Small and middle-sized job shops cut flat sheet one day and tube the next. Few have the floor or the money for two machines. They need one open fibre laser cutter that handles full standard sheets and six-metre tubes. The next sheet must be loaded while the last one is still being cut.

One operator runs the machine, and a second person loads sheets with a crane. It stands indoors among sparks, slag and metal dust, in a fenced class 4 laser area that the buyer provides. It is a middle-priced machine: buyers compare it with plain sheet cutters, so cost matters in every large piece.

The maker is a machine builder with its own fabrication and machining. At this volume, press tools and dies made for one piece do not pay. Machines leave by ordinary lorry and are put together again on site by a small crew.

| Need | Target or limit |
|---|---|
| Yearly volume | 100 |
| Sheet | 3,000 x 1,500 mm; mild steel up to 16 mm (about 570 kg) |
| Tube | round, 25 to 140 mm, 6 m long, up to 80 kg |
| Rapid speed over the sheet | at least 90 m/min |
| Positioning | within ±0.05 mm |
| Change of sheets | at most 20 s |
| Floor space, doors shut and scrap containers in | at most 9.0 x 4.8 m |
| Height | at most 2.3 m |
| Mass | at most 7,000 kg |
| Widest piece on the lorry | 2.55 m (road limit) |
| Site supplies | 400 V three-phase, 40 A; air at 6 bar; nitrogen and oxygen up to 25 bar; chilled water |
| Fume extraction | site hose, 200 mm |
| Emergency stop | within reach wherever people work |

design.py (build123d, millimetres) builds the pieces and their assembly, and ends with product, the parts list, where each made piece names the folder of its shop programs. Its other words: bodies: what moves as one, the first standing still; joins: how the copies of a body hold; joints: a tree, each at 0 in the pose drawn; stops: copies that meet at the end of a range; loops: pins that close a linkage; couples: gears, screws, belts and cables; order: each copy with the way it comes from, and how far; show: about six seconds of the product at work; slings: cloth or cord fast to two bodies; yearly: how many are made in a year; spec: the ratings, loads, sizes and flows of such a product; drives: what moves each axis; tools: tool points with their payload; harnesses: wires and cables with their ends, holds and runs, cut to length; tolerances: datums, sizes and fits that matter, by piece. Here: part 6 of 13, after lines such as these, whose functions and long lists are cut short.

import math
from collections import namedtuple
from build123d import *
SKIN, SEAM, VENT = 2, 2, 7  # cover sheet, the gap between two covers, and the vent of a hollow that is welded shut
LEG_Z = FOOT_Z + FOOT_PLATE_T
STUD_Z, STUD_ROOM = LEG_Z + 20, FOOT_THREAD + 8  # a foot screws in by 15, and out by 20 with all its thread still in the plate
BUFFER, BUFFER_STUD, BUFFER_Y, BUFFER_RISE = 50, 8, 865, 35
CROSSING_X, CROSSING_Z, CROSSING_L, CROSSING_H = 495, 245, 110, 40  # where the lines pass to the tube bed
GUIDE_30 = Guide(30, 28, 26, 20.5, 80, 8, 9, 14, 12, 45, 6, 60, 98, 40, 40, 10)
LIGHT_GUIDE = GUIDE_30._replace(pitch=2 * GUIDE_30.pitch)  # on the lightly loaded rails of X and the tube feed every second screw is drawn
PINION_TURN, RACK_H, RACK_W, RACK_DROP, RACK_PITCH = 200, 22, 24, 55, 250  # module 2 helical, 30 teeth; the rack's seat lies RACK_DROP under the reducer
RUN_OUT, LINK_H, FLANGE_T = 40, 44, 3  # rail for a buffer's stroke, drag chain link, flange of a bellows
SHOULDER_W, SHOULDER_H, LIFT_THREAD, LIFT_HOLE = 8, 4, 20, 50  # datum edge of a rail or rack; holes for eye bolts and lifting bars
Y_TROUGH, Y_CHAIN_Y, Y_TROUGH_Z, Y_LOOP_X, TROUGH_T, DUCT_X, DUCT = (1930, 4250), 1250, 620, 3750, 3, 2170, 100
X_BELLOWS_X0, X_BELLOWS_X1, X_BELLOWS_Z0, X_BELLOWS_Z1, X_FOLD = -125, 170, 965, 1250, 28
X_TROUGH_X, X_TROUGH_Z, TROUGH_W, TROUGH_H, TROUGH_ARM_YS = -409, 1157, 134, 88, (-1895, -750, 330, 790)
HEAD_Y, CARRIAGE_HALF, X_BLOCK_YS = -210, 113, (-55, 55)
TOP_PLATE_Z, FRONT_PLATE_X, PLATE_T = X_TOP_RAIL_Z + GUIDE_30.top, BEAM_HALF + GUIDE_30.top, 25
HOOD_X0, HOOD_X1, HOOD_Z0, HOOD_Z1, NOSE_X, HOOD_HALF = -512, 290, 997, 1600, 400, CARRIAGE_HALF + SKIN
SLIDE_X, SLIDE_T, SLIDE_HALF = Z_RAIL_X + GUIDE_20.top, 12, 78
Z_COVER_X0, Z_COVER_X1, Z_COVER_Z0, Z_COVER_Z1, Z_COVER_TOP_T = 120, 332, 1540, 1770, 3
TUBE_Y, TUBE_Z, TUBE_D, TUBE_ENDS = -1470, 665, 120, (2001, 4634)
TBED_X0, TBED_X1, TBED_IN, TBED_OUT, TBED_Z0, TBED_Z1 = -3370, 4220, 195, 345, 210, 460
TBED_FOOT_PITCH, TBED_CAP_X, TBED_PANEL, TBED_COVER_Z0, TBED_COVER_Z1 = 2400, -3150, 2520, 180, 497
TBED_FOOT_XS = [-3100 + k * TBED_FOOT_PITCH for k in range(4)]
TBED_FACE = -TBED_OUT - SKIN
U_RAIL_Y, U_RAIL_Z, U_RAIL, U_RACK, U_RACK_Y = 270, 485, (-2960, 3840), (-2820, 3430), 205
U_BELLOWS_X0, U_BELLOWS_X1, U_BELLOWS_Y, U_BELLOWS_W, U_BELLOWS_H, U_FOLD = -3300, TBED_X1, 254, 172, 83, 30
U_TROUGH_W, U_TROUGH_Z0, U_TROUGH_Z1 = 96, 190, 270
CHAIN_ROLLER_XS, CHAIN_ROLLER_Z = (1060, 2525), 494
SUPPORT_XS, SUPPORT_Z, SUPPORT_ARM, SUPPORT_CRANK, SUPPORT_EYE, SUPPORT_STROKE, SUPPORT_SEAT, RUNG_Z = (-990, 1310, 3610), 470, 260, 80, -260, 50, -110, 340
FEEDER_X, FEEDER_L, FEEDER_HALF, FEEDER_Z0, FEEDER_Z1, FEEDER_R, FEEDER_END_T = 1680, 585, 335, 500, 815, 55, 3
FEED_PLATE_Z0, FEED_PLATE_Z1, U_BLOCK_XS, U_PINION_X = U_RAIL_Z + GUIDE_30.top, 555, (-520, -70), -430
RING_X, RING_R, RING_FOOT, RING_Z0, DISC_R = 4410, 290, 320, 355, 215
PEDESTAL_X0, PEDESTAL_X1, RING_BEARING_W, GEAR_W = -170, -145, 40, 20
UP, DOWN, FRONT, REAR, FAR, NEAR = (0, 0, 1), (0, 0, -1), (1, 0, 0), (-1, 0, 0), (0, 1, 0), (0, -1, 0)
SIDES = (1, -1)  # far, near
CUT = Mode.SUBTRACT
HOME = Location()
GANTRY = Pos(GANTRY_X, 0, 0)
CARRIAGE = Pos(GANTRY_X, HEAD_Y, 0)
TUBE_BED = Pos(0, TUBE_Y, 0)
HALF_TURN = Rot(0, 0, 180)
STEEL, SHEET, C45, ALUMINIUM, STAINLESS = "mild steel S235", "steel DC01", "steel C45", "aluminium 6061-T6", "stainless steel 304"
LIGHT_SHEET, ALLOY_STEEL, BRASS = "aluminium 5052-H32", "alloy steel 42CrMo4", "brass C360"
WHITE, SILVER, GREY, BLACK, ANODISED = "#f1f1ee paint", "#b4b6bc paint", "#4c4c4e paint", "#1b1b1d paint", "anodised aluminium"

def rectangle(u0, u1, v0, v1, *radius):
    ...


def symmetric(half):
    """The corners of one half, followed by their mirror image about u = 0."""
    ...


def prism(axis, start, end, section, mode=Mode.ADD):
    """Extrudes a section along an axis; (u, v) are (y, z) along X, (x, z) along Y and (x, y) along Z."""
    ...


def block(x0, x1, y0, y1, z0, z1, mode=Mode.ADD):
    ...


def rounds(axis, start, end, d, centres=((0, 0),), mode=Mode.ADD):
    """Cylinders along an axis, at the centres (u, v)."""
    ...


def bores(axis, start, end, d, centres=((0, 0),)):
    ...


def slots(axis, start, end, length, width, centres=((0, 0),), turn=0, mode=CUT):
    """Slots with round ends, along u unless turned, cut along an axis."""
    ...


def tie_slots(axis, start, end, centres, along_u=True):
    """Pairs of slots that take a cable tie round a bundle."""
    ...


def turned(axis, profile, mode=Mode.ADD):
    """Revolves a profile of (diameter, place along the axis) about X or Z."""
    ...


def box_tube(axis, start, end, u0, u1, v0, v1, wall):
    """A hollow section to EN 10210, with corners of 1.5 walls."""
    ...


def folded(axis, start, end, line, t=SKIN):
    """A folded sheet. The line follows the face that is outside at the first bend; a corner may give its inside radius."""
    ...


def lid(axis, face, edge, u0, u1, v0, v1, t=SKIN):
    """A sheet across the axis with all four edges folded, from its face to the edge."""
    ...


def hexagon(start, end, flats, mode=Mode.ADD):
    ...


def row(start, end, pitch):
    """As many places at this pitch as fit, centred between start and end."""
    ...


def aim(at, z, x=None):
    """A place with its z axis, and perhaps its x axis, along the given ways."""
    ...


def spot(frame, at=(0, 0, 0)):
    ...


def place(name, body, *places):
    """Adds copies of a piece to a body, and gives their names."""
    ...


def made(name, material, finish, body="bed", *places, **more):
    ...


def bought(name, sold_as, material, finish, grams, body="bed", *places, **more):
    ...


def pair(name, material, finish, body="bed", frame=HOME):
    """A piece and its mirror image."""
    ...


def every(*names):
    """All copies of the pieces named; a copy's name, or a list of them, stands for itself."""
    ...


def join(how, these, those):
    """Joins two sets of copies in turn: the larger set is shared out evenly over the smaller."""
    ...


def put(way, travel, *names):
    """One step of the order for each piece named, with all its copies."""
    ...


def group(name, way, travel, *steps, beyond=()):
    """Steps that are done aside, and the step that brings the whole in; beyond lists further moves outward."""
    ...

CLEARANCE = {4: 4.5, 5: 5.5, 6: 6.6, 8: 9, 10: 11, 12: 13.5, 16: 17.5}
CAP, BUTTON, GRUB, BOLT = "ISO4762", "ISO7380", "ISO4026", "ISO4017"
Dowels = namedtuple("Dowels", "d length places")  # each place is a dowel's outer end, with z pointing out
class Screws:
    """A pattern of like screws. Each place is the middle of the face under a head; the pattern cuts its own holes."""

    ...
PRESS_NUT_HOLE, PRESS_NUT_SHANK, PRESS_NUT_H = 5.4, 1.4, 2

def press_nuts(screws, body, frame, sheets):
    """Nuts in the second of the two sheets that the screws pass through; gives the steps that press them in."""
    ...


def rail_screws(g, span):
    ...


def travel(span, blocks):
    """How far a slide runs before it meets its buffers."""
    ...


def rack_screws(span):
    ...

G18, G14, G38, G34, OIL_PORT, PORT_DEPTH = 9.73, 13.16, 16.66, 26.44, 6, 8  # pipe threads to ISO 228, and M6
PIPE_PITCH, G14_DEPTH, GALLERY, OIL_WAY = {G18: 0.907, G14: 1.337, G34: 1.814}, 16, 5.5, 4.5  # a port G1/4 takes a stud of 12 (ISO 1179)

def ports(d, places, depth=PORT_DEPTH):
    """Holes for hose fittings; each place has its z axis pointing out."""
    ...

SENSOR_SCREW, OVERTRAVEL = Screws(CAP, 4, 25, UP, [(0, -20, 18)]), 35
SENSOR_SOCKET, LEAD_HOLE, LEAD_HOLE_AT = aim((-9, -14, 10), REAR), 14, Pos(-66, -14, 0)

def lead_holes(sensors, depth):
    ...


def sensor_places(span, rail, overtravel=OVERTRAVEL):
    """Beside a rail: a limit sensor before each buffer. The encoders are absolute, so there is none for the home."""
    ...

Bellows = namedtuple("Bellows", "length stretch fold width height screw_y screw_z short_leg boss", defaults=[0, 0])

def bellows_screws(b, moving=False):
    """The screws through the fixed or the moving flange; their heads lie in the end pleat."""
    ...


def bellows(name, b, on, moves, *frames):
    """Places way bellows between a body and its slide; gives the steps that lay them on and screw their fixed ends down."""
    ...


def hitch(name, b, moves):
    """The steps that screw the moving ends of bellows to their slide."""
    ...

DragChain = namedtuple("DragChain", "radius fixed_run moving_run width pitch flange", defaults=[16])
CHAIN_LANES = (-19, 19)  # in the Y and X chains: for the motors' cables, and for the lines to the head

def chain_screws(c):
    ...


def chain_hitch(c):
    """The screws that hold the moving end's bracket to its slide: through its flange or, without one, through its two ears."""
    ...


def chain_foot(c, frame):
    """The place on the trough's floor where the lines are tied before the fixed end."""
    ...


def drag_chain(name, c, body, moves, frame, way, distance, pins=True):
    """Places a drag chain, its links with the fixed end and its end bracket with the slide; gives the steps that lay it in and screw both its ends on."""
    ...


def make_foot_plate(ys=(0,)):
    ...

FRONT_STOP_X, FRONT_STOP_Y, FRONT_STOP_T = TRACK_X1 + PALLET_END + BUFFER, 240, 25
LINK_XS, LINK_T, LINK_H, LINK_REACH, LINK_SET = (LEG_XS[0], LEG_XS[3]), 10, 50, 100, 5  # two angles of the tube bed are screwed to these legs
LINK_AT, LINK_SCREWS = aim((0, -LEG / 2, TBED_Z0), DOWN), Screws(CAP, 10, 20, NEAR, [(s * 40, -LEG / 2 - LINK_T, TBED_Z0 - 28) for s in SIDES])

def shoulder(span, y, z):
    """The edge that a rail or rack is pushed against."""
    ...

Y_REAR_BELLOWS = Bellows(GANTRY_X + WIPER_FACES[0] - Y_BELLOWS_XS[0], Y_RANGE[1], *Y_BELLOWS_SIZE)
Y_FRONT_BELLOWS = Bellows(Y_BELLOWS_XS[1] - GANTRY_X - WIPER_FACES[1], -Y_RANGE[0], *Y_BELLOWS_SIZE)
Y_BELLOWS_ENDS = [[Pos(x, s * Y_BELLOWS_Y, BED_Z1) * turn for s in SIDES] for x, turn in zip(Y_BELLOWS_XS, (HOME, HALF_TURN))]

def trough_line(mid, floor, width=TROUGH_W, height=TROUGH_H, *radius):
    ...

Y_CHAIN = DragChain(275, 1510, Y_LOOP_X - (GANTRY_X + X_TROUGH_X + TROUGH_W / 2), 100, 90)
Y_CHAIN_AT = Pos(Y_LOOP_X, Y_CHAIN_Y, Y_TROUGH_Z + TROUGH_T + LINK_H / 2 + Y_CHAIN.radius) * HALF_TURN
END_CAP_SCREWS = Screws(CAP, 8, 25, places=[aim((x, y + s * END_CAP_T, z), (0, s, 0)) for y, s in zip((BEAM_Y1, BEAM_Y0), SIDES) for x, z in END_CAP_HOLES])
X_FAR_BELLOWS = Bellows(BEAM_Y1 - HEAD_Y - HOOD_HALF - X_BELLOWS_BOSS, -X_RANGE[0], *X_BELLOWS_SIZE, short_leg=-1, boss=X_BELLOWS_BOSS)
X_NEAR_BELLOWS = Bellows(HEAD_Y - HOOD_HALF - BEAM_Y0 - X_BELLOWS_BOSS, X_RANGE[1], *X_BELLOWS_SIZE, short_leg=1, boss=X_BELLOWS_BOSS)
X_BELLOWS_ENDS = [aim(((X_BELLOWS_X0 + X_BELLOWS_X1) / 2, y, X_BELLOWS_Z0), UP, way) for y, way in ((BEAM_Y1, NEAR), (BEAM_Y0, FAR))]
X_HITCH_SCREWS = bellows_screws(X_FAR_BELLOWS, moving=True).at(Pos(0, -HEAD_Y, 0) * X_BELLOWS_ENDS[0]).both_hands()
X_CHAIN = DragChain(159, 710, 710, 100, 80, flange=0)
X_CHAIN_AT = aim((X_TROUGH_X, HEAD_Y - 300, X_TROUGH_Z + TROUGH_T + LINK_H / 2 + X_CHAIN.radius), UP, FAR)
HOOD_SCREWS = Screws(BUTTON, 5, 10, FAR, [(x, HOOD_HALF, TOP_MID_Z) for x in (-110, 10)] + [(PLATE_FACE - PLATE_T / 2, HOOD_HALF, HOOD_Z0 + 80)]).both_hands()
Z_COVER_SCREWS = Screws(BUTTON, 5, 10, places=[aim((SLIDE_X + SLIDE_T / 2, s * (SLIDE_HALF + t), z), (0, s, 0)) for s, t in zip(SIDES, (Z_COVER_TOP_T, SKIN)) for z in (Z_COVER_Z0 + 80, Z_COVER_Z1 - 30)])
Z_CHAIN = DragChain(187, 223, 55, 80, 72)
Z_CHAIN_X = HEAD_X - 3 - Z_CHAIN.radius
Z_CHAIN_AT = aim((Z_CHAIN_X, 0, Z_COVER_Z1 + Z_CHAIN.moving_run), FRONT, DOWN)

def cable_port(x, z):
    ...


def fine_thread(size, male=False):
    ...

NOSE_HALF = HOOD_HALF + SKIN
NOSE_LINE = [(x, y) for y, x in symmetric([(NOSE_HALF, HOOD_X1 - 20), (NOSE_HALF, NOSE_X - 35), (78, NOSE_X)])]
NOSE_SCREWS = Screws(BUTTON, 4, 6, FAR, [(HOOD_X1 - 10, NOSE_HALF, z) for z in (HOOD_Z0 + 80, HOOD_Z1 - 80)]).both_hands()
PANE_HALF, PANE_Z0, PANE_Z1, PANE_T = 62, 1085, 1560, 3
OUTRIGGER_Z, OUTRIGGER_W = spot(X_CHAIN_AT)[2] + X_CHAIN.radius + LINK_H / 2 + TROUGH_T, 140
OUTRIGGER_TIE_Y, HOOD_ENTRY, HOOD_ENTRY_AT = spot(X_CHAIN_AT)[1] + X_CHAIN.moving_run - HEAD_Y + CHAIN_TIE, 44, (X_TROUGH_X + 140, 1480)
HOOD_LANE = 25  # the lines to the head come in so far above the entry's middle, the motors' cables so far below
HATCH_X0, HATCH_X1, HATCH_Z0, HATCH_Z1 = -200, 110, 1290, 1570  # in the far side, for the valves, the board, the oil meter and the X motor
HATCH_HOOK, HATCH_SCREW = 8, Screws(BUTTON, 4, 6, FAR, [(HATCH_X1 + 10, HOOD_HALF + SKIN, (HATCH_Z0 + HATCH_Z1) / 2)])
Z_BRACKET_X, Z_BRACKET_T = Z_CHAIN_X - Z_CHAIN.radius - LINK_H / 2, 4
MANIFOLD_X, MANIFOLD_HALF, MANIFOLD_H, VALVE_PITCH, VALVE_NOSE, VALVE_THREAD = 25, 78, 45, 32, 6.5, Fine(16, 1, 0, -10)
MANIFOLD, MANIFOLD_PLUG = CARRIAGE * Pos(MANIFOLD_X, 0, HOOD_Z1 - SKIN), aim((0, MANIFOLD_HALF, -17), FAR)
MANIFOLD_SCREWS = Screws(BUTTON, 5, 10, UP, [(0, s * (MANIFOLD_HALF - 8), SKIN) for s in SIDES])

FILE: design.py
GAS_VALVES, GAS_VALVE_SOCKET = [Pos(0, k * VALVE_PITCH, 0) for k in (-1, 0, 1)], aim((24, 0, 35), FRONT)  # pressure, nitrogen, oxygen
GAS_PORTS = [valve * aim((0, 0, -MANIFOLD_H), DOWN) for valve in GAS_VALVES]


def slide_opening():
    prism("Z", HOOD_Z1 - SKIN, HOOD_Z1 + SKIN, rectangle(Z_COVER_X0 - 3, Z_COVER_X1 + 3, -SLIDE_HALF - 8, SLIDE_HALF + 8, 4), CUT)


def make_hood_side(entry=False):
    nook_x, nook_z = FRONT_PLATE_X - 1, TOP_PLATE_Z - 10
    with BuildPart() as side:
        prism("Y", -SKIN / 2, SKIN / 2, [(HOOD_X1, HOOD_Z1), (HOOD_X0, HOOD_Z1, 2 * SKIN), (HOOD_X0, 1320), (X_BELLOWS_X0, X_BELLOWS_Z1 + 6), (X_BELLOWS_X0, nook_z),
                                         (nook_x, nook_z, 5), (nook_x, HOOD_Z0), (HOOD_X1, HOOD_Z0)])
        block(X_TROUGH_X - OUTRIGGER_W / 2 - 0.5, X_TROUGH_X + OUTRIGGER_W / 2 + 0.5, -SKIN, SKIN, HOOD_Z0, OUTRIGGER_Z, CUT)  # the chain's bend rolls through
        for screws in (HOOD_SCREWS, X_HITCH_SCREWS):
            screws.at(Pos(0, SKIN / 2 - HOOD_HALF, 0)).clear()
        NOSE_SCREWS.at(Pos(0, SKIN / 2 - HOOD_HALF, 0)).drill(PRESS_NUT_HOLE, 0, -2 * SKIN)
        if entry:
            slots("Y", -SKIN, SKIN, HOOD_ENTRY + 2 * HOOD_LANE, HOOD_ENTRY, [HOOD_ENTRY_AT], turn=90)
            block(HATCH_X0, HATCH_X1, -SKIN, SKIN, HATCH_Z0, HATCH_Z1, CUT)
            HATCH_SCREW.at(Pos(0, SKIN / 2 - HOOD_HALF, 0)).drill(PRESS_NUT_HOLE, 0, -2 * SKIN)
    return side.part


def make_hood_entry_side():
    return make_hood_side(entry=True)


def make_hood_hatch():
    """Its folded edges stand in the opening and hook behind the hood's side at the rear; its ends lie on that side."""
    face, z0, z1 = HOOD_HALF + SKIN, HATCH_Z0 + 0.5, HATCH_Z1 - 0.5
    with BuildPart() as hatch:
        folded("X", HATCH_X0 + 0.5, HATCH_X1 - HATCH_HOOK - 2, [(face - 12, z0), (face, z0), (face, z1), (face - 12, z1)])
        prism("Y", HOOD_HALF, face, rectangle(HATCH_X0 - 20, HATCH_X1 + 20, z0 + 3 * SKIN, z1 - 3 * SKIN, 6))
        for z in (z0, z1 - SKIN):
            block(HATCH_X0 - HATCH_HOOK, HATCH_X0 + 0.5, face - 12, CARRIAGE_HALF - 0.3, z, z + SKIN)
        HATCH_SCREW.clear()
    return hatch.part


def make_hood_roof():
    with BuildPart() as roof:
        folded("Y", -CARRIAGE_HALF, CARRIAGE_HALF, [(HOOD_X1, HOOD_Z1), (HOOD_X0, HOOD_Z1), (HOOD_X0, 1320)])
        slide_opening()
        cable_port(Z_CHAIN_X - Z_CHAIN.radius, HOOD_Z1)
        prism("Z", HOOD_Z1 - SKIN, HOOD_Z1, rectangle(-5, 100, -50, 50, 8), CUT)
        block(Z_BRACKET_X - Z_BRACKET_T, Z_BRACKET_X + 10, -22, 22, HOOD_Z1 - SKIN, HOOD_Z1, CUT)
        MANIFOLD_SCREWS.at(CARRIAGE.inverse() * MANIFOLD).clear()
    return roof.part


def make_valve_cap():
    with BuildPart() as cap:
        lid("Z", 1702, HOOD_Z1, -18, Z_COVER_X0 - 5, -60, 60)
    return cap.part


def make_chain_outrigger():
    """Straddles the drag chain, whose moving end hangs under its far end."""
    with BuildPart() as outrigger:
        folded("Y", -HOOD_HALF - 50, OUTRIGGER_TIE_Y + 12, trough_line(X_TROUGH_X, OUTRIGGER_Z, OUTRIGGER_W, -25), TROUGH_T)
        tie_slots("Z", OUTRIGGER_Z - TROUGH_T, OUTRIGGER_Z, [(X_TROUGH_X - lane, OUTRIGGER_TIE_Y) for lane in CHAIN_LANES], along_u=False)
        chain_hitch(X_CHAIN).at(Pos(0, -HEAD_Y, 0) * X_CHAIN_AT).tap()
    return outrigger.part


def make_z_chain_bracket():
    """Its tongue goes down through the roof, and the lines are tied to it."""
    back, tie = Z_BRACKET_X - Z_BRACKET_T, chain_foot(Z_CHAIN, Z_CHAIN_AT)[2]
    with BuildPart() as bracket:
        prism("X", back, Z_BRACKET_X, symmetric([(21.8, tie - 12, 5), (21.8, HOOD_Z1), (40, HOOD_Z1), (40, HOOD_Z1 + 45, 5)]))
        tie_slots("X", back, Z_BRACKET_X, [(0, tie)], along_u=False)
        chain_screws(Z_CHAIN).at(Z_CHAIN_AT).tap()
    return bracket.part


def make_nose_cover():
    with BuildPart() as nose:
        folded("Z", HOOD_Z0, HOOD_Z1, NOSE_LINE)
        prism("Y", -NOSE_HALF, NOSE_HALF, [(HOOD_X1, HOOD_Z0), (NOSE_X - 40, HOOD_Z0 + 50), (NOSE_X, HOOD_Z0 + 50), (NOSE_X, HOOD_Z0)], CUT)
        prism("X", NOSE_X - SKIN, NOSE_X, rectangle(18 - PANE_HALF, PANE_HALF - 18, PANE_Z0 + 20, PANE_Z1 - 20, 10), CUT)
        NOSE_SCREWS.clear()
    return nose.part


def make_nose_top():
    with BuildPart() as top:
        prism("Z", HOOD_Z1, HOOD_Z1 + SKIN, NOSE_LINE)
        slide_opening()
    return top.part


def make_nose_pane():
    with BuildPart() as pane:
        prism("X", NOSE_X, NOSE_X + PANE_T, rectangle(-PANE_HALF, PANE_HALF, PANE_Z0, PANE_Z1, 8))
    return pane.part


def make_gas_manifold():
    """Nitrogen and oxygen come in under their valves; a gallery leads on to the pressure valve."""
    with BuildPart() as manifold:
        block(-20, 20, -MANIFOLD_HALF, MANIFOLD_HALF, -MANIFOLD_H, 0)
        for d, depth in ((VALVE_THREAD.d, 12), (VALVE_THREAD.d - VALVE_THREAD.pitch, 22), (VALVE_NOSE, MANIFOLD_H)):
            ports(d, GAS_VALVES, depth)
        ports(G14, GAS_PORTS, G14_DEPTH)
        ports(G18, [MANIFOLD_PLUG])
        ports(GALLERY, [MANIFOLD_PLUG], MANIFOLD_HALF + VALVE_PITCH)
        MANIFOLD_SCREWS.tap()
    return manifold.part


def make_gas_valve(coil):
    with BuildPart() as valve:
        turned("Z", [(0, -26), (VALVE_NOSE, -26), (VALVE_NOSE, -10), (VALVE_THREAD.d, -10), (VALVE_THREAD.d, 0), (0, 0)])
        hexagon(0, 8, 22)
        turned("Z", [(0, 8), (29, 8), (29, coil), (12, coil), (12, coil + 5), (0, coil + 5)])
        rounds("X", 0, spot(GAS_VALVE_SOCKET)[0], 8, [spot(GAS_VALVE_SOCKET)[1:]])
    return valve.part


HOOD_SIDES = [copy for name, s in zip(("Hood entry side", "Hood side"), SIDES) for copy in made(name, LIGHT_SHEET, WHITE, "carriage", CARRIAGE * Pos(0, s * (HOOD_HALF - SKIN / 2), 0))]
for name, finish in (("Hood roof", WHITE), ("Hood hatch", WHITE), ("Valve cap", WHITE), ("Chain outrigger", WHITE), ("Z chain bracket", WHITE), ("Nose cover", GREY), ("Nose top", GREY)):
    made(name, LIGHT_SHEET, finish, "carriage", CARRIAGE)
made("Nose pane", "acrylic", "#26262a plastic", "carriage", CARRIAGE)
made("Gas manifold", BRASS, "brass", "carriage", MANIFOLD)
bought("Pressure valve", "proportional pressure cartridge for oxygen and nitrogen, 0 to 25 bar by 0 to 10 V, with differential input and monitor output, 24 V 5 W", "brass and pa6", "black plastic", 210,
       "carriage", MANIFOLD * GAS_VALVES[0], threads=[fine_thread(VALVE_THREAD, True)])
bought("Gas valve", "solenoid cartridge 2/2 with check valve, cleaned for oxygen, 30 bar, 24 V 8 W", "brass and pa6", "black plastic", 160,
       "carriage", *[MANIFOLD * valve for valve in GAS_VALVES[1:]], threads=[fine_thread(VALVE_THREAD, True)])
bought("Hood grommet", f"oval rubber grommet for a slot of {HOOD_ENTRY + 2 * HOOD_LANE} x {HOOD_ENTRY}, {SKIN} mm panel", "rubber", "black rubber", 16,
       "carriage", CARRIAGE * aim((HOOD_ENTRY_AT[0], HOOD_HALF, HOOD_ENTRY_AT[1]), FAR, UP), flexible=True)
join("weld", every(HOOD_SIDES, "Valve cap", "Z chain bracket"), "Hood roof")
join("weld", "Chain outrigger", HOOD_SIDES)
join("weld", "Nose top", "Nose cover")
join("glue", "Nose pane", "Nose cover")

HOOD_STEPS = (
    group("z cover", UP, 230, *put(UP, 20, "Z cover", "Z cover top")) + Z_COVER_SCREWS.fit("head", CARRIAGE)
    + group("hood", UP, 800, *put(UP, 620, "Hood roof", HOOD_SIDES, "Valve cap", "Z chain bracket"), *put(FAR, 300, "Chain outrigger", "Hood grommet"),
            *press_nuts(NOSE_SCREWS, "carriage", CARRIAGE, HOOD_SIDES), *press_nuts(HATCH_SCREW, "carriage", CARRIAGE, HOOD_SIDES[0]),
            *group("gas valves", DOWN, 400, *put(UP, 35, "Gas manifold", "Pressure valve", "Gas valve"), *put(FAR, 10, place("Port plug", "carriage", MANIFOLD * MANIFOLD_PLUG))),
            *MANIFOLD_SCREWS.fit("carriage", MANIFOLD))
    + HOOD_SCREWS.fit("carriage", CARRIAGE) + [{"put": ["Hood hatch-1"], "path": [[HATCH_HOOK + 1, 0, 0], [0, 20, 0]]}] + HATCH_SCREW.fit("carriage", CARRIAGE)
    + group("nose", FRONT, 100, *put(UP, 20, "Nose cover", "Nose top"), *put(FRONT, 20, "Nose pane")) + NOSE_SCREWS.fit("carriage", CARRIAGE)
    + put(FAR, 20, "Far end cap") + put(NEAR, 20, "Near end cap") + END_CAP_SCREWS.fit("gantry", GANTRY))

Y_BELLOWS_STEPS = (bellows("Pleated bellows Y rear", Y_REAR_BELLOWS, "bed", "gantry", *Y_BELLOWS_ENDS[0])
                   + bellows("Pleated bellows Y front", Y_FRONT_BELLOWS, "bed", "gantry", *Y_BELLOWS_ENDS[1]))
GANTRY_COVER_STEPS = (hitch("Pleated bellows Y rear", Y_REAR_BELLOWS, "gantry") + hitch("Pleated bellows Y front", Y_FRONT_BELLOWS, "gantry")
                      + bellows("Pleated bellows X far", X_FAR_BELLOWS, "gantry", "carriage", GANTRY * X_BELLOWS_ENDS[0]) + hitch("Pleated bellows X far", X_FAR_BELLOWS, "carriage")
                      + bellows("Pleated bellows X near", X_NEAR_BELLOWS, "gantry", "carriage", GANTRY * X_BELLOWS_ENDS[1]) + hitch("Pleated bellows X near", X_NEAR_BELLOWS, "carriage")
                      + drag_chain("Cable drag chain Y", Y_CHAIN, "bed", "gantry", Y_CHAIN_AT, FRONT, 2100, pins=False)
                      + drag_chain("Cable drag chain X", X_CHAIN, "gantry", "carriage", GANTRY * X_CHAIN_AT, NEAR, 2200)
                      + drag_chain("Cable drag chain Z", Z_CHAIN, "carriage", "head", CARRIAGE * Z_CHAIN_AT, UP, 200))


# ---------------------------------------------------------------- Tube bed

U_RAILS = [Pos(U_RAIL[0], s * U_RAIL_Y, U_RAIL_Z) for s in SIDES]
U_RACK_AT = Pos(sum(U_RACK) / 2, U_RACK_Y, U_RAIL_Z)
U_BLOCKS = [FEEDER_X + x for x in U_BLOCK_XS]
U_RANGE = travel(U_RAIL, U_BLOCKS)
RUNG_XS = [x + SUPPORT_SEAT for x in SUPPORT_XS]
TBED_PANELS = [Pos(TBED_CAP_X + (k + 0.5) * TBED_PANEL, 0, 0) for k in range(3)]
TBED_PANEL_SCREWS = Screws(BUTTON, 6, 12, NEAR, [(x, TBED_FACE - TROUGH_T, U_TROUGH_Z1 + 35) for x in (-1000, 0, 1000)])
TBED_CAP_SCREWS = Screws(BUTTON, 6, 12, FAR, [(TBED_CAP_X - 110, -TBED_FACE, U_TROUGH_Z1 + 35)]).both_hands()
FLOOR_L = (TBED_FOOT_XS[-1] - TBED_FOOT_XS[0]) / 2
FLOOR_TIE_XS, FLOOR_LANES = row(-FLOOR_L / 2, FLOOR_L / 2, 600), (0, 100)  # for hoses and for cables
ROLLER_BRACKETS, ROLLER_SPAN, ROLLER_BRACKET_T = [Pos(x, TBED_FACE, CHAIN_ROLLER_Z) for x in CHAIN_ROLLER_XS], 110, 5
ROLLER_BRACKET_SCREW = Screws(CAP, 6, 20, NEAR, [(0, -ROLLER_BRACKET_T, -58)])  # through the panel into the beam
U_OVERTRAVEL, SLEEPER_WALL = 60, 6  # the carriage brakes from full speed in 50
U_SENSORS, TBED_LIFT_XS = sensor_places(U_RAIL, U_RAILS[0], U_OVERTRAVEL), (-1700, 2900)
PEDESTAL_SCREWS = Screws(CAP, 12, 45, FRONT, [(PEDESTAL_X1, s * U_RAIL_Y, z - TUBE_Z) for s in SIDES for z in (TBED_Z0 + 45, TBED_Z1 - 45)])
PEDESTAL_DOWELS = Dowels(10, 40, [aim((PEDESTAL_X1, s * U_RAIL_Y, (TBED_Z0 + TBED_Z1) / 2 - TUBE_Z), FRONT) for s in SIDES])
U_BELLOWS_SIZE = (U_FOLD, U_BELLOWS_W, U_BELLOWS_H, 50, U_BELLOWS_H - 7)
U_REAR_BELLOWS = Bellows(FEEDER_X - FEEDER_L - U_BELLOWS_X0, U_RANGE[1], *U_BELLOWS_SIZE)
U_FRONT_BELLOWS = Bellows(U_BELLOWS_X1 - FEEDER_X, -U_RANGE[0], *U_BELLOWS_SIZE)
U_BELLOWS_ENDS = [[Pos(x, s * U_BELLOWS_Y, TBED_Z1) * turn for s in SIDES] for x, turn in ((U_BELLOWS_X0, HOME), (U_BELLOWS_X1, HALF_TURN))]
U_HITCH_SCREWS = [bellows_screws(b, moving=True).at(*[Pos(-FEEDER_X, 0, 0) * end for end in ends]) for b, ends in zip((U_REAR_BELLOWS, U_FRONT_BELLOWS), U_BELLOWS_ENDS)]
CHAIN_BOX_X, U_CHAIN_SPARE, U_CHAIN_Y = 30 - FEEDER_L, 80, TBED_FACE - U_TROUGH_W / 2
# The drag chain is fixed at mid-travel and follows the whole feed, so its loop lies 2 m behind the carriage
U_CHAIN = DragChain(170, U_CHAIN_SPARE + U_RANGE[1] / 2, U_CHAIN_SPARE - U_RANGE[0] / 2, 75, 90)
U_CHAIN_AT = Pos(FEEDER_X + CHAIN_BOX_X - U_CHAIN.moving_run, U_CHAIN_Y, U_TROUGH_Z0 + TROUGH_T + LINK_H / 2 + U_CHAIN.radius)
TBED_CAP_LINE = symmetric([(-TBED_FACE, TBED_COVER_Z0), (-TBED_FACE, TBED_Z1 + U_BELLOWS_H + 2 * SKIN)])
FEED_BUFFER = aim((FEEDER_X - FEEDER_L + U_RANGE[0] - BUFFER, -120, 525), FRONT)
FEED_FRONT_BUFFER = aim((FEEDER_X + U_RANGE[1] + BUFFER, -111, 542), REAR)


def crossing(x=0, y0=-TBED_OUT, y1=TBED_OUT):
    """The way of the lines through a wall of the tube bed whose piece has its origin at x."""
    slots("Y", y0, y1, CROSSING_L, CROSSING_H, [(CROSSING_X - x, CROSSING_Z)])

def make_tube_beam(side, *patterns):
    with BuildPart() as beam:
        box_tube("X", TBED_X0, TBED_X1, side * U_RAIL_Y - (TBED_OUT - TBED_IN) / 2, side * U_RAIL_Y + (TBED_OUT - TBED_IN) / 2, TBED_Z0, TBED_Z1, 8)
        for screws in (*patterns, TBED_CAP_SCREWS):
            screws.tap()
        bores("Y", -TBED_OUT, TBED_OUT, LIFT_HOLE, [(x, TBED_Z1 - 70) for x in TBED_LIFT_XS])
        crossing()
        lead_holes(U_SENSORS, U_RAIL_Z - RUNG_Z)
        bores("Y", 0, U_RAIL_Y, LEAD_HOLE, [(spot(sensor * LEAD_HOLE_AT)[0], RUNG_Z) for sensor in U_SENSORS])
    return beam.part


def make_far_tube_beam():
    return make_tube_beam(1)


def make_near_tube_beam():
    return make_tube_beam(-1, TBED_PANEL_SCREWS.at(*TBED_PANELS), ROLLER_BRACKET_SCREW.at(*ROLLER_BRACKETS))


def make_far_feed_pad():
    """Welded on as a rough bar; its seat, edges and holes are milled on the finished, stress-relieved tube bed."""
    with BuildPart() as pad:
        block(U_RAIL[0] - 20, U_RAIL[1], U_RAIL_Y - 70, U_RAIL_Y + 30, TBED_Z1, U_RAIL_Z)
        shoulder(U_RACK, U_RACK_Y + RACK_H, U_RAIL_Z)
        shoulder(U_RAIL, U_RAIL_Y + GUIDE_30.width / 2, U_RAIL_Z)
        for screws in (rail_screws(LIGHT_GUIDE, U_RAIL).at(U_RAILS[0]), rack_screws(U_RACK).at(U_RACK_AT)):
            screws.tap(through=45)
        SENSOR_SCREW.at(*U_SENSORS).tap()
        lead_holes(U_SENSORS, U_RAIL_Z - TBED_Z1)
    return pad.part


def make_near_feed_pad():
    with BuildPart() as pad:
        block(*U_RAIL, -U_RAIL_Y - 25, 25 - U_RAIL_Y, TBED_Z1, U_RAIL_Z)
        rail_screws(LIGHT_GUIDE, U_RAIL).at(U_RAILS[1]).tap(through=45)
    return pad.part


def make_rung():
    with BuildPart() as rung:
        box_tube("Y", -TBED_IN, TBED_IN, -50, 50, RUNG_Z - 80, RUNG_Z, 8)
        SUPPORT_SCREWS.at(Pos(-SUPPORT_SEAT, 0, SUPPORT_Z)).tap()
    return rung.part


STUD_NOTCHES = [rectangle(-STUD_ROOM / 2, STUD_ROOM / 2, y - STUD_ROOM / 2, y + STUD_ROOM / 2, 8) for y in (-TBED_OUT, TBED_OUT)]  # for the feet's studs


def make_sleeper():
    with BuildPart() as sleeper:
        box_tube("Y", -TBED_OUT, TBED_OUT, -60, 60, LEG_Z, TBED_Z0, SLEEPER_WALL)
        for notch in STUD_NOTCHES:
            prism("Z", LEG_Z, LEG_Z + SLEEPER_WALL, notch, CUT)
    return sleeper.part


def make_sole_plate():
    """Under each sleeper but the front one, where the tube tray runs in."""
    return make_foot_plate((-TBED_OUT, TBED_OUT))


def make_tube_bed_floor():
    with BuildPart() as floor:
        block((SEAM - FLOOR_L) / 2, (FLOOR_L - SEAM) / 2, -TBED_IN, TBED_IN, TBED_Z0, TBED_Z0 + SKIN)
        tie_slots("Z", TBED_Z0, TBED_Z0 + SKIN, [(x, y) for x in FLOOR_TIE_XS for y in FLOOR_LANES])
    return floor.part


def make_bed_link():
    """An angle under the far tube beam. Its screws are tightened in their slots once both beds are level."""
    with BuildPart() as link:
        prism("X", -60, 60, [(0, 0), (LINK_REACH, 0), (LINK_REACH, LINK_T), (LINK_T, LINK_T), (LINK_T, LINK_H), (0, LINK_H)])
        slots("Y", 0, LINK_T, CLEARANCE[10] + 2 * LINK_SET, CLEARANCE[10], [tuple(spot(LINK_AT.inverse() * screw)[::2]) for screw in LINK_SCREWS.places], turn=90)
    return link.part


def make_tube_bed_head_plate():
    """Carries the front chuck; its ears take the bellows."""
    top, inside = TBED_Z1 + U_BELLOWS_H, U_BELLOWS_Y - U_BELLOWS_W / 2
    with BuildPart() as plate:
        prism("X", TBED_X1, RING_X + PEDESTAL_X0, symmetric([(TBED_OUT, TBED_Z0), (TBED_OUT, TBED_Z1), (TBED_OUT - 5, top), (inside, top), (inside, TBED_Z1, 5), (70, TBED_Z1), (70, TBED_Z1 - 115, 10)]))
        bores("X", TBED_X1, RING_X, 22, [(y, TUBE_Z + z) for y, z in AIR_RING_LEGS])  # for the screws' heads
        bellows_screws(U_FRONT_BELLOWS).at(*U_BELLOWS_ENDS[1]).tap()
        PEDESTAL_SCREWS.at(Pos(RING_X, 0, TUBE_Z)).tap()
        ports(PEDESTAL_DOWELS.d, [Pos(RING_X, 0, TUBE_Z) * at for at in PEDESTAL_DOWELS.places], 2 * PEDESTAL_DOWELS.length)
    return plate.part


def make_bulkhead():
    """The carriage's rear stop, for 8 kN from its buffer."""
    with BuildPart() as plate:
        prism("X", U_BELLOWS_X0 - FRONT_STOP_T, U_BELLOWS_X0, symmetric([(TBED_IN, RUNG_Z), (TBED_IN, TBED_Z1, 5), (TBED_OUT - 5, TBED_Z1), (TBED_OUT - 5, TBED_Z1 + U_BELLOWS_H)]))
        bellows_screws(U_REAR_BELLOWS).at(*U_BELLOWS_ENDS[0]).tap()
    return plate.part


def make_buffer_stem():
    with BuildPart() as stem:
        rounds("Z", U_BELLOWS_X0 - spot(FEED_BUFFER)[0], 0, 35)
        bores("Z", -18, 0, BUFFER_STUD)
    return stem.part


def make_feed_stop():
    x, y, z = spot(FEED_FRONT_BUFFER)
    inside = U_BELLOWS_W / 2 - U_BELLOWS_Y + 4
    with BuildPart() as stop:
        prism("X", x, x + FRONT_STOP_T, [(-TBED_IN, RUNG_Z - 20), (y + 22, TBED_Z1 - 40, 10), (y + 22, z + 24, 10), (inside, z + 24, 10), (inside, TBED_Z1 - 15, 10), (-TBED_IN, TBED_Z1 - 15)])
        ports(BUFFER_STUD, [FEED_FRONT_BUFFER], FRONT_STOP_T)
    return stop.part


def make_tube_bed_cap():
    with BuildPart() as cap:
        folded("X", TBED_X0 - 8, TBED_CAP_X - 1, TBED_CAP_LINE)
        TBED_CAP_SCREWS.clear()
    return cap.part


def make_tube_bed_cap_end():
    with BuildPart() as end:
        prism("X", TBED_X0 - 8 - SKIN, TBED_X0 - 8, [(*p, 2 * SKIN) for p in TBED_CAP_LINE])
    return end.part


def make_tube_bed_panel(at=TBED_PANELS[0], nose=False, entry=False):
    half = (TBED_PANEL - SEAM) / 2
    corner = [(half, 384), (half - 265, TBED_COVER_Z1)] if nose else [(half, TBED_COVER_Z1)]
    with BuildPart() as panel:
        prism("Y", TBED_FACE, -TBED_OUT, [(-half, TBED_COVER_Z0), (half, TBED_COVER_Z0), *corner, (-half, TBED_COVER_Z1)])
        TBED_PANEL_SCREWS.clear()
        ROLLER_BRACKET_SCREW.at(*ROLLER_BRACKETS).at(at.inverse()).clear()
        for x in (foot - spot(at)[0] for foot in TBED_FOOT_XS):  # for the feet's studs
            prism("Y", TBED_FACE, -TBED_OUT, rectangle(x - STUD_ROOM / 2, x + STUD_ROOM / 2, STUD_Z, STUD_Z + 18, 4), CUT)
        if entry:
            crossing(spot(at)[0], TBED_FACE)
    return panel.part


def make_tube_bed_middle_panel():
    return make_tube_bed_panel(TBED_PANELS[1], entry=True)


def make_tube_bed_nose_panel():
    return make_tube_bed_panel(TBED_PANELS[2], nose=True)


def make_feed_trough(entry=False):
    half, out = (TBED_PANEL - SEAM) / 2, TBED_FACE - U_TROUGH_W
    with BuildPart() as trough:
        folded("X", -half, half, [(TBED_FACE, U_TROUGH_Z1 + 50), (TBED_FACE, U_TROUGH_Z0), (out, U_TROUGH_Z0), (out, U_TROUGH_Z1)], TROUGH_T)
        TBED_PANEL_SCREWS.clear()
        if entry:
            crossing(spot(TBED_PANELS[1])[0], TBED_FACE - TROUGH_T)
            chain = TBED_PANELS[1].inverse() * U_CHAIN_AT
            chain_screws(U_CHAIN).at(chain).tap()
            tie_slots("Z", U_TROUGH_Z0, U_TROUGH_Z0 + TROUGH_T, [chain_foot(U_CHAIN, chain)[:2]])
    return trough.part


def make_middle_feed_trough():
    return make_feed_trough(entry=True)


def make_roller_bracket():
    with BuildPart() as bracket:
        folded("X", -28, 28, [(0, -92), (0, -24), (-ROLLER_SPAN, -24), (-ROLLER_SPAN, 16)], ROLLER_BRACKET_T)
        slots("Y", -ROLLER_SPAN - ROLLER_BRACKET_T, -ROLLER_SPAN, 32 + CLEARANCE[10], CLEARANCE[10], [(0, 16)], turn=90)
        ROLLER_BRACKET_SCREW.clear()
    return bracket.part


def make_chain_roller():
    with BuildPart() as roller:  # carries the drag chain's upper run on the front half of the feed; one piece with its stud
        turned("Z", [(0, -14), (10, -14), (10, 0), (20, 0), (20, 6), (40, 6, 3), (40, 100, 3), (20, 100), (20, 104), (0, 104)])
    return roller.part


TUBE_BEAMS, FEED_PADS = pair("tube beam", STEEL, BLACK, "bed", TUBE_BED), pair("feed pad", STEEL, BLACK, "bed", TUBE_BED)
for name, xs in (("Rung", RUNG_XS), ("Sleeper", TBED_FOOT_XS), ("Tube bed floor", row(TBED_FOOT_XS[0], TBED_FOOT_XS[-1], FLOOR_L)),
                 ("Tube bed head plate", [0]), ("Bulkhead", [0]), ("Feed stop", [0])):
    made(name, STEEL, BLACK, "bed", *[TUBE_BED * Pos(x, 0, 0) for x in xs])
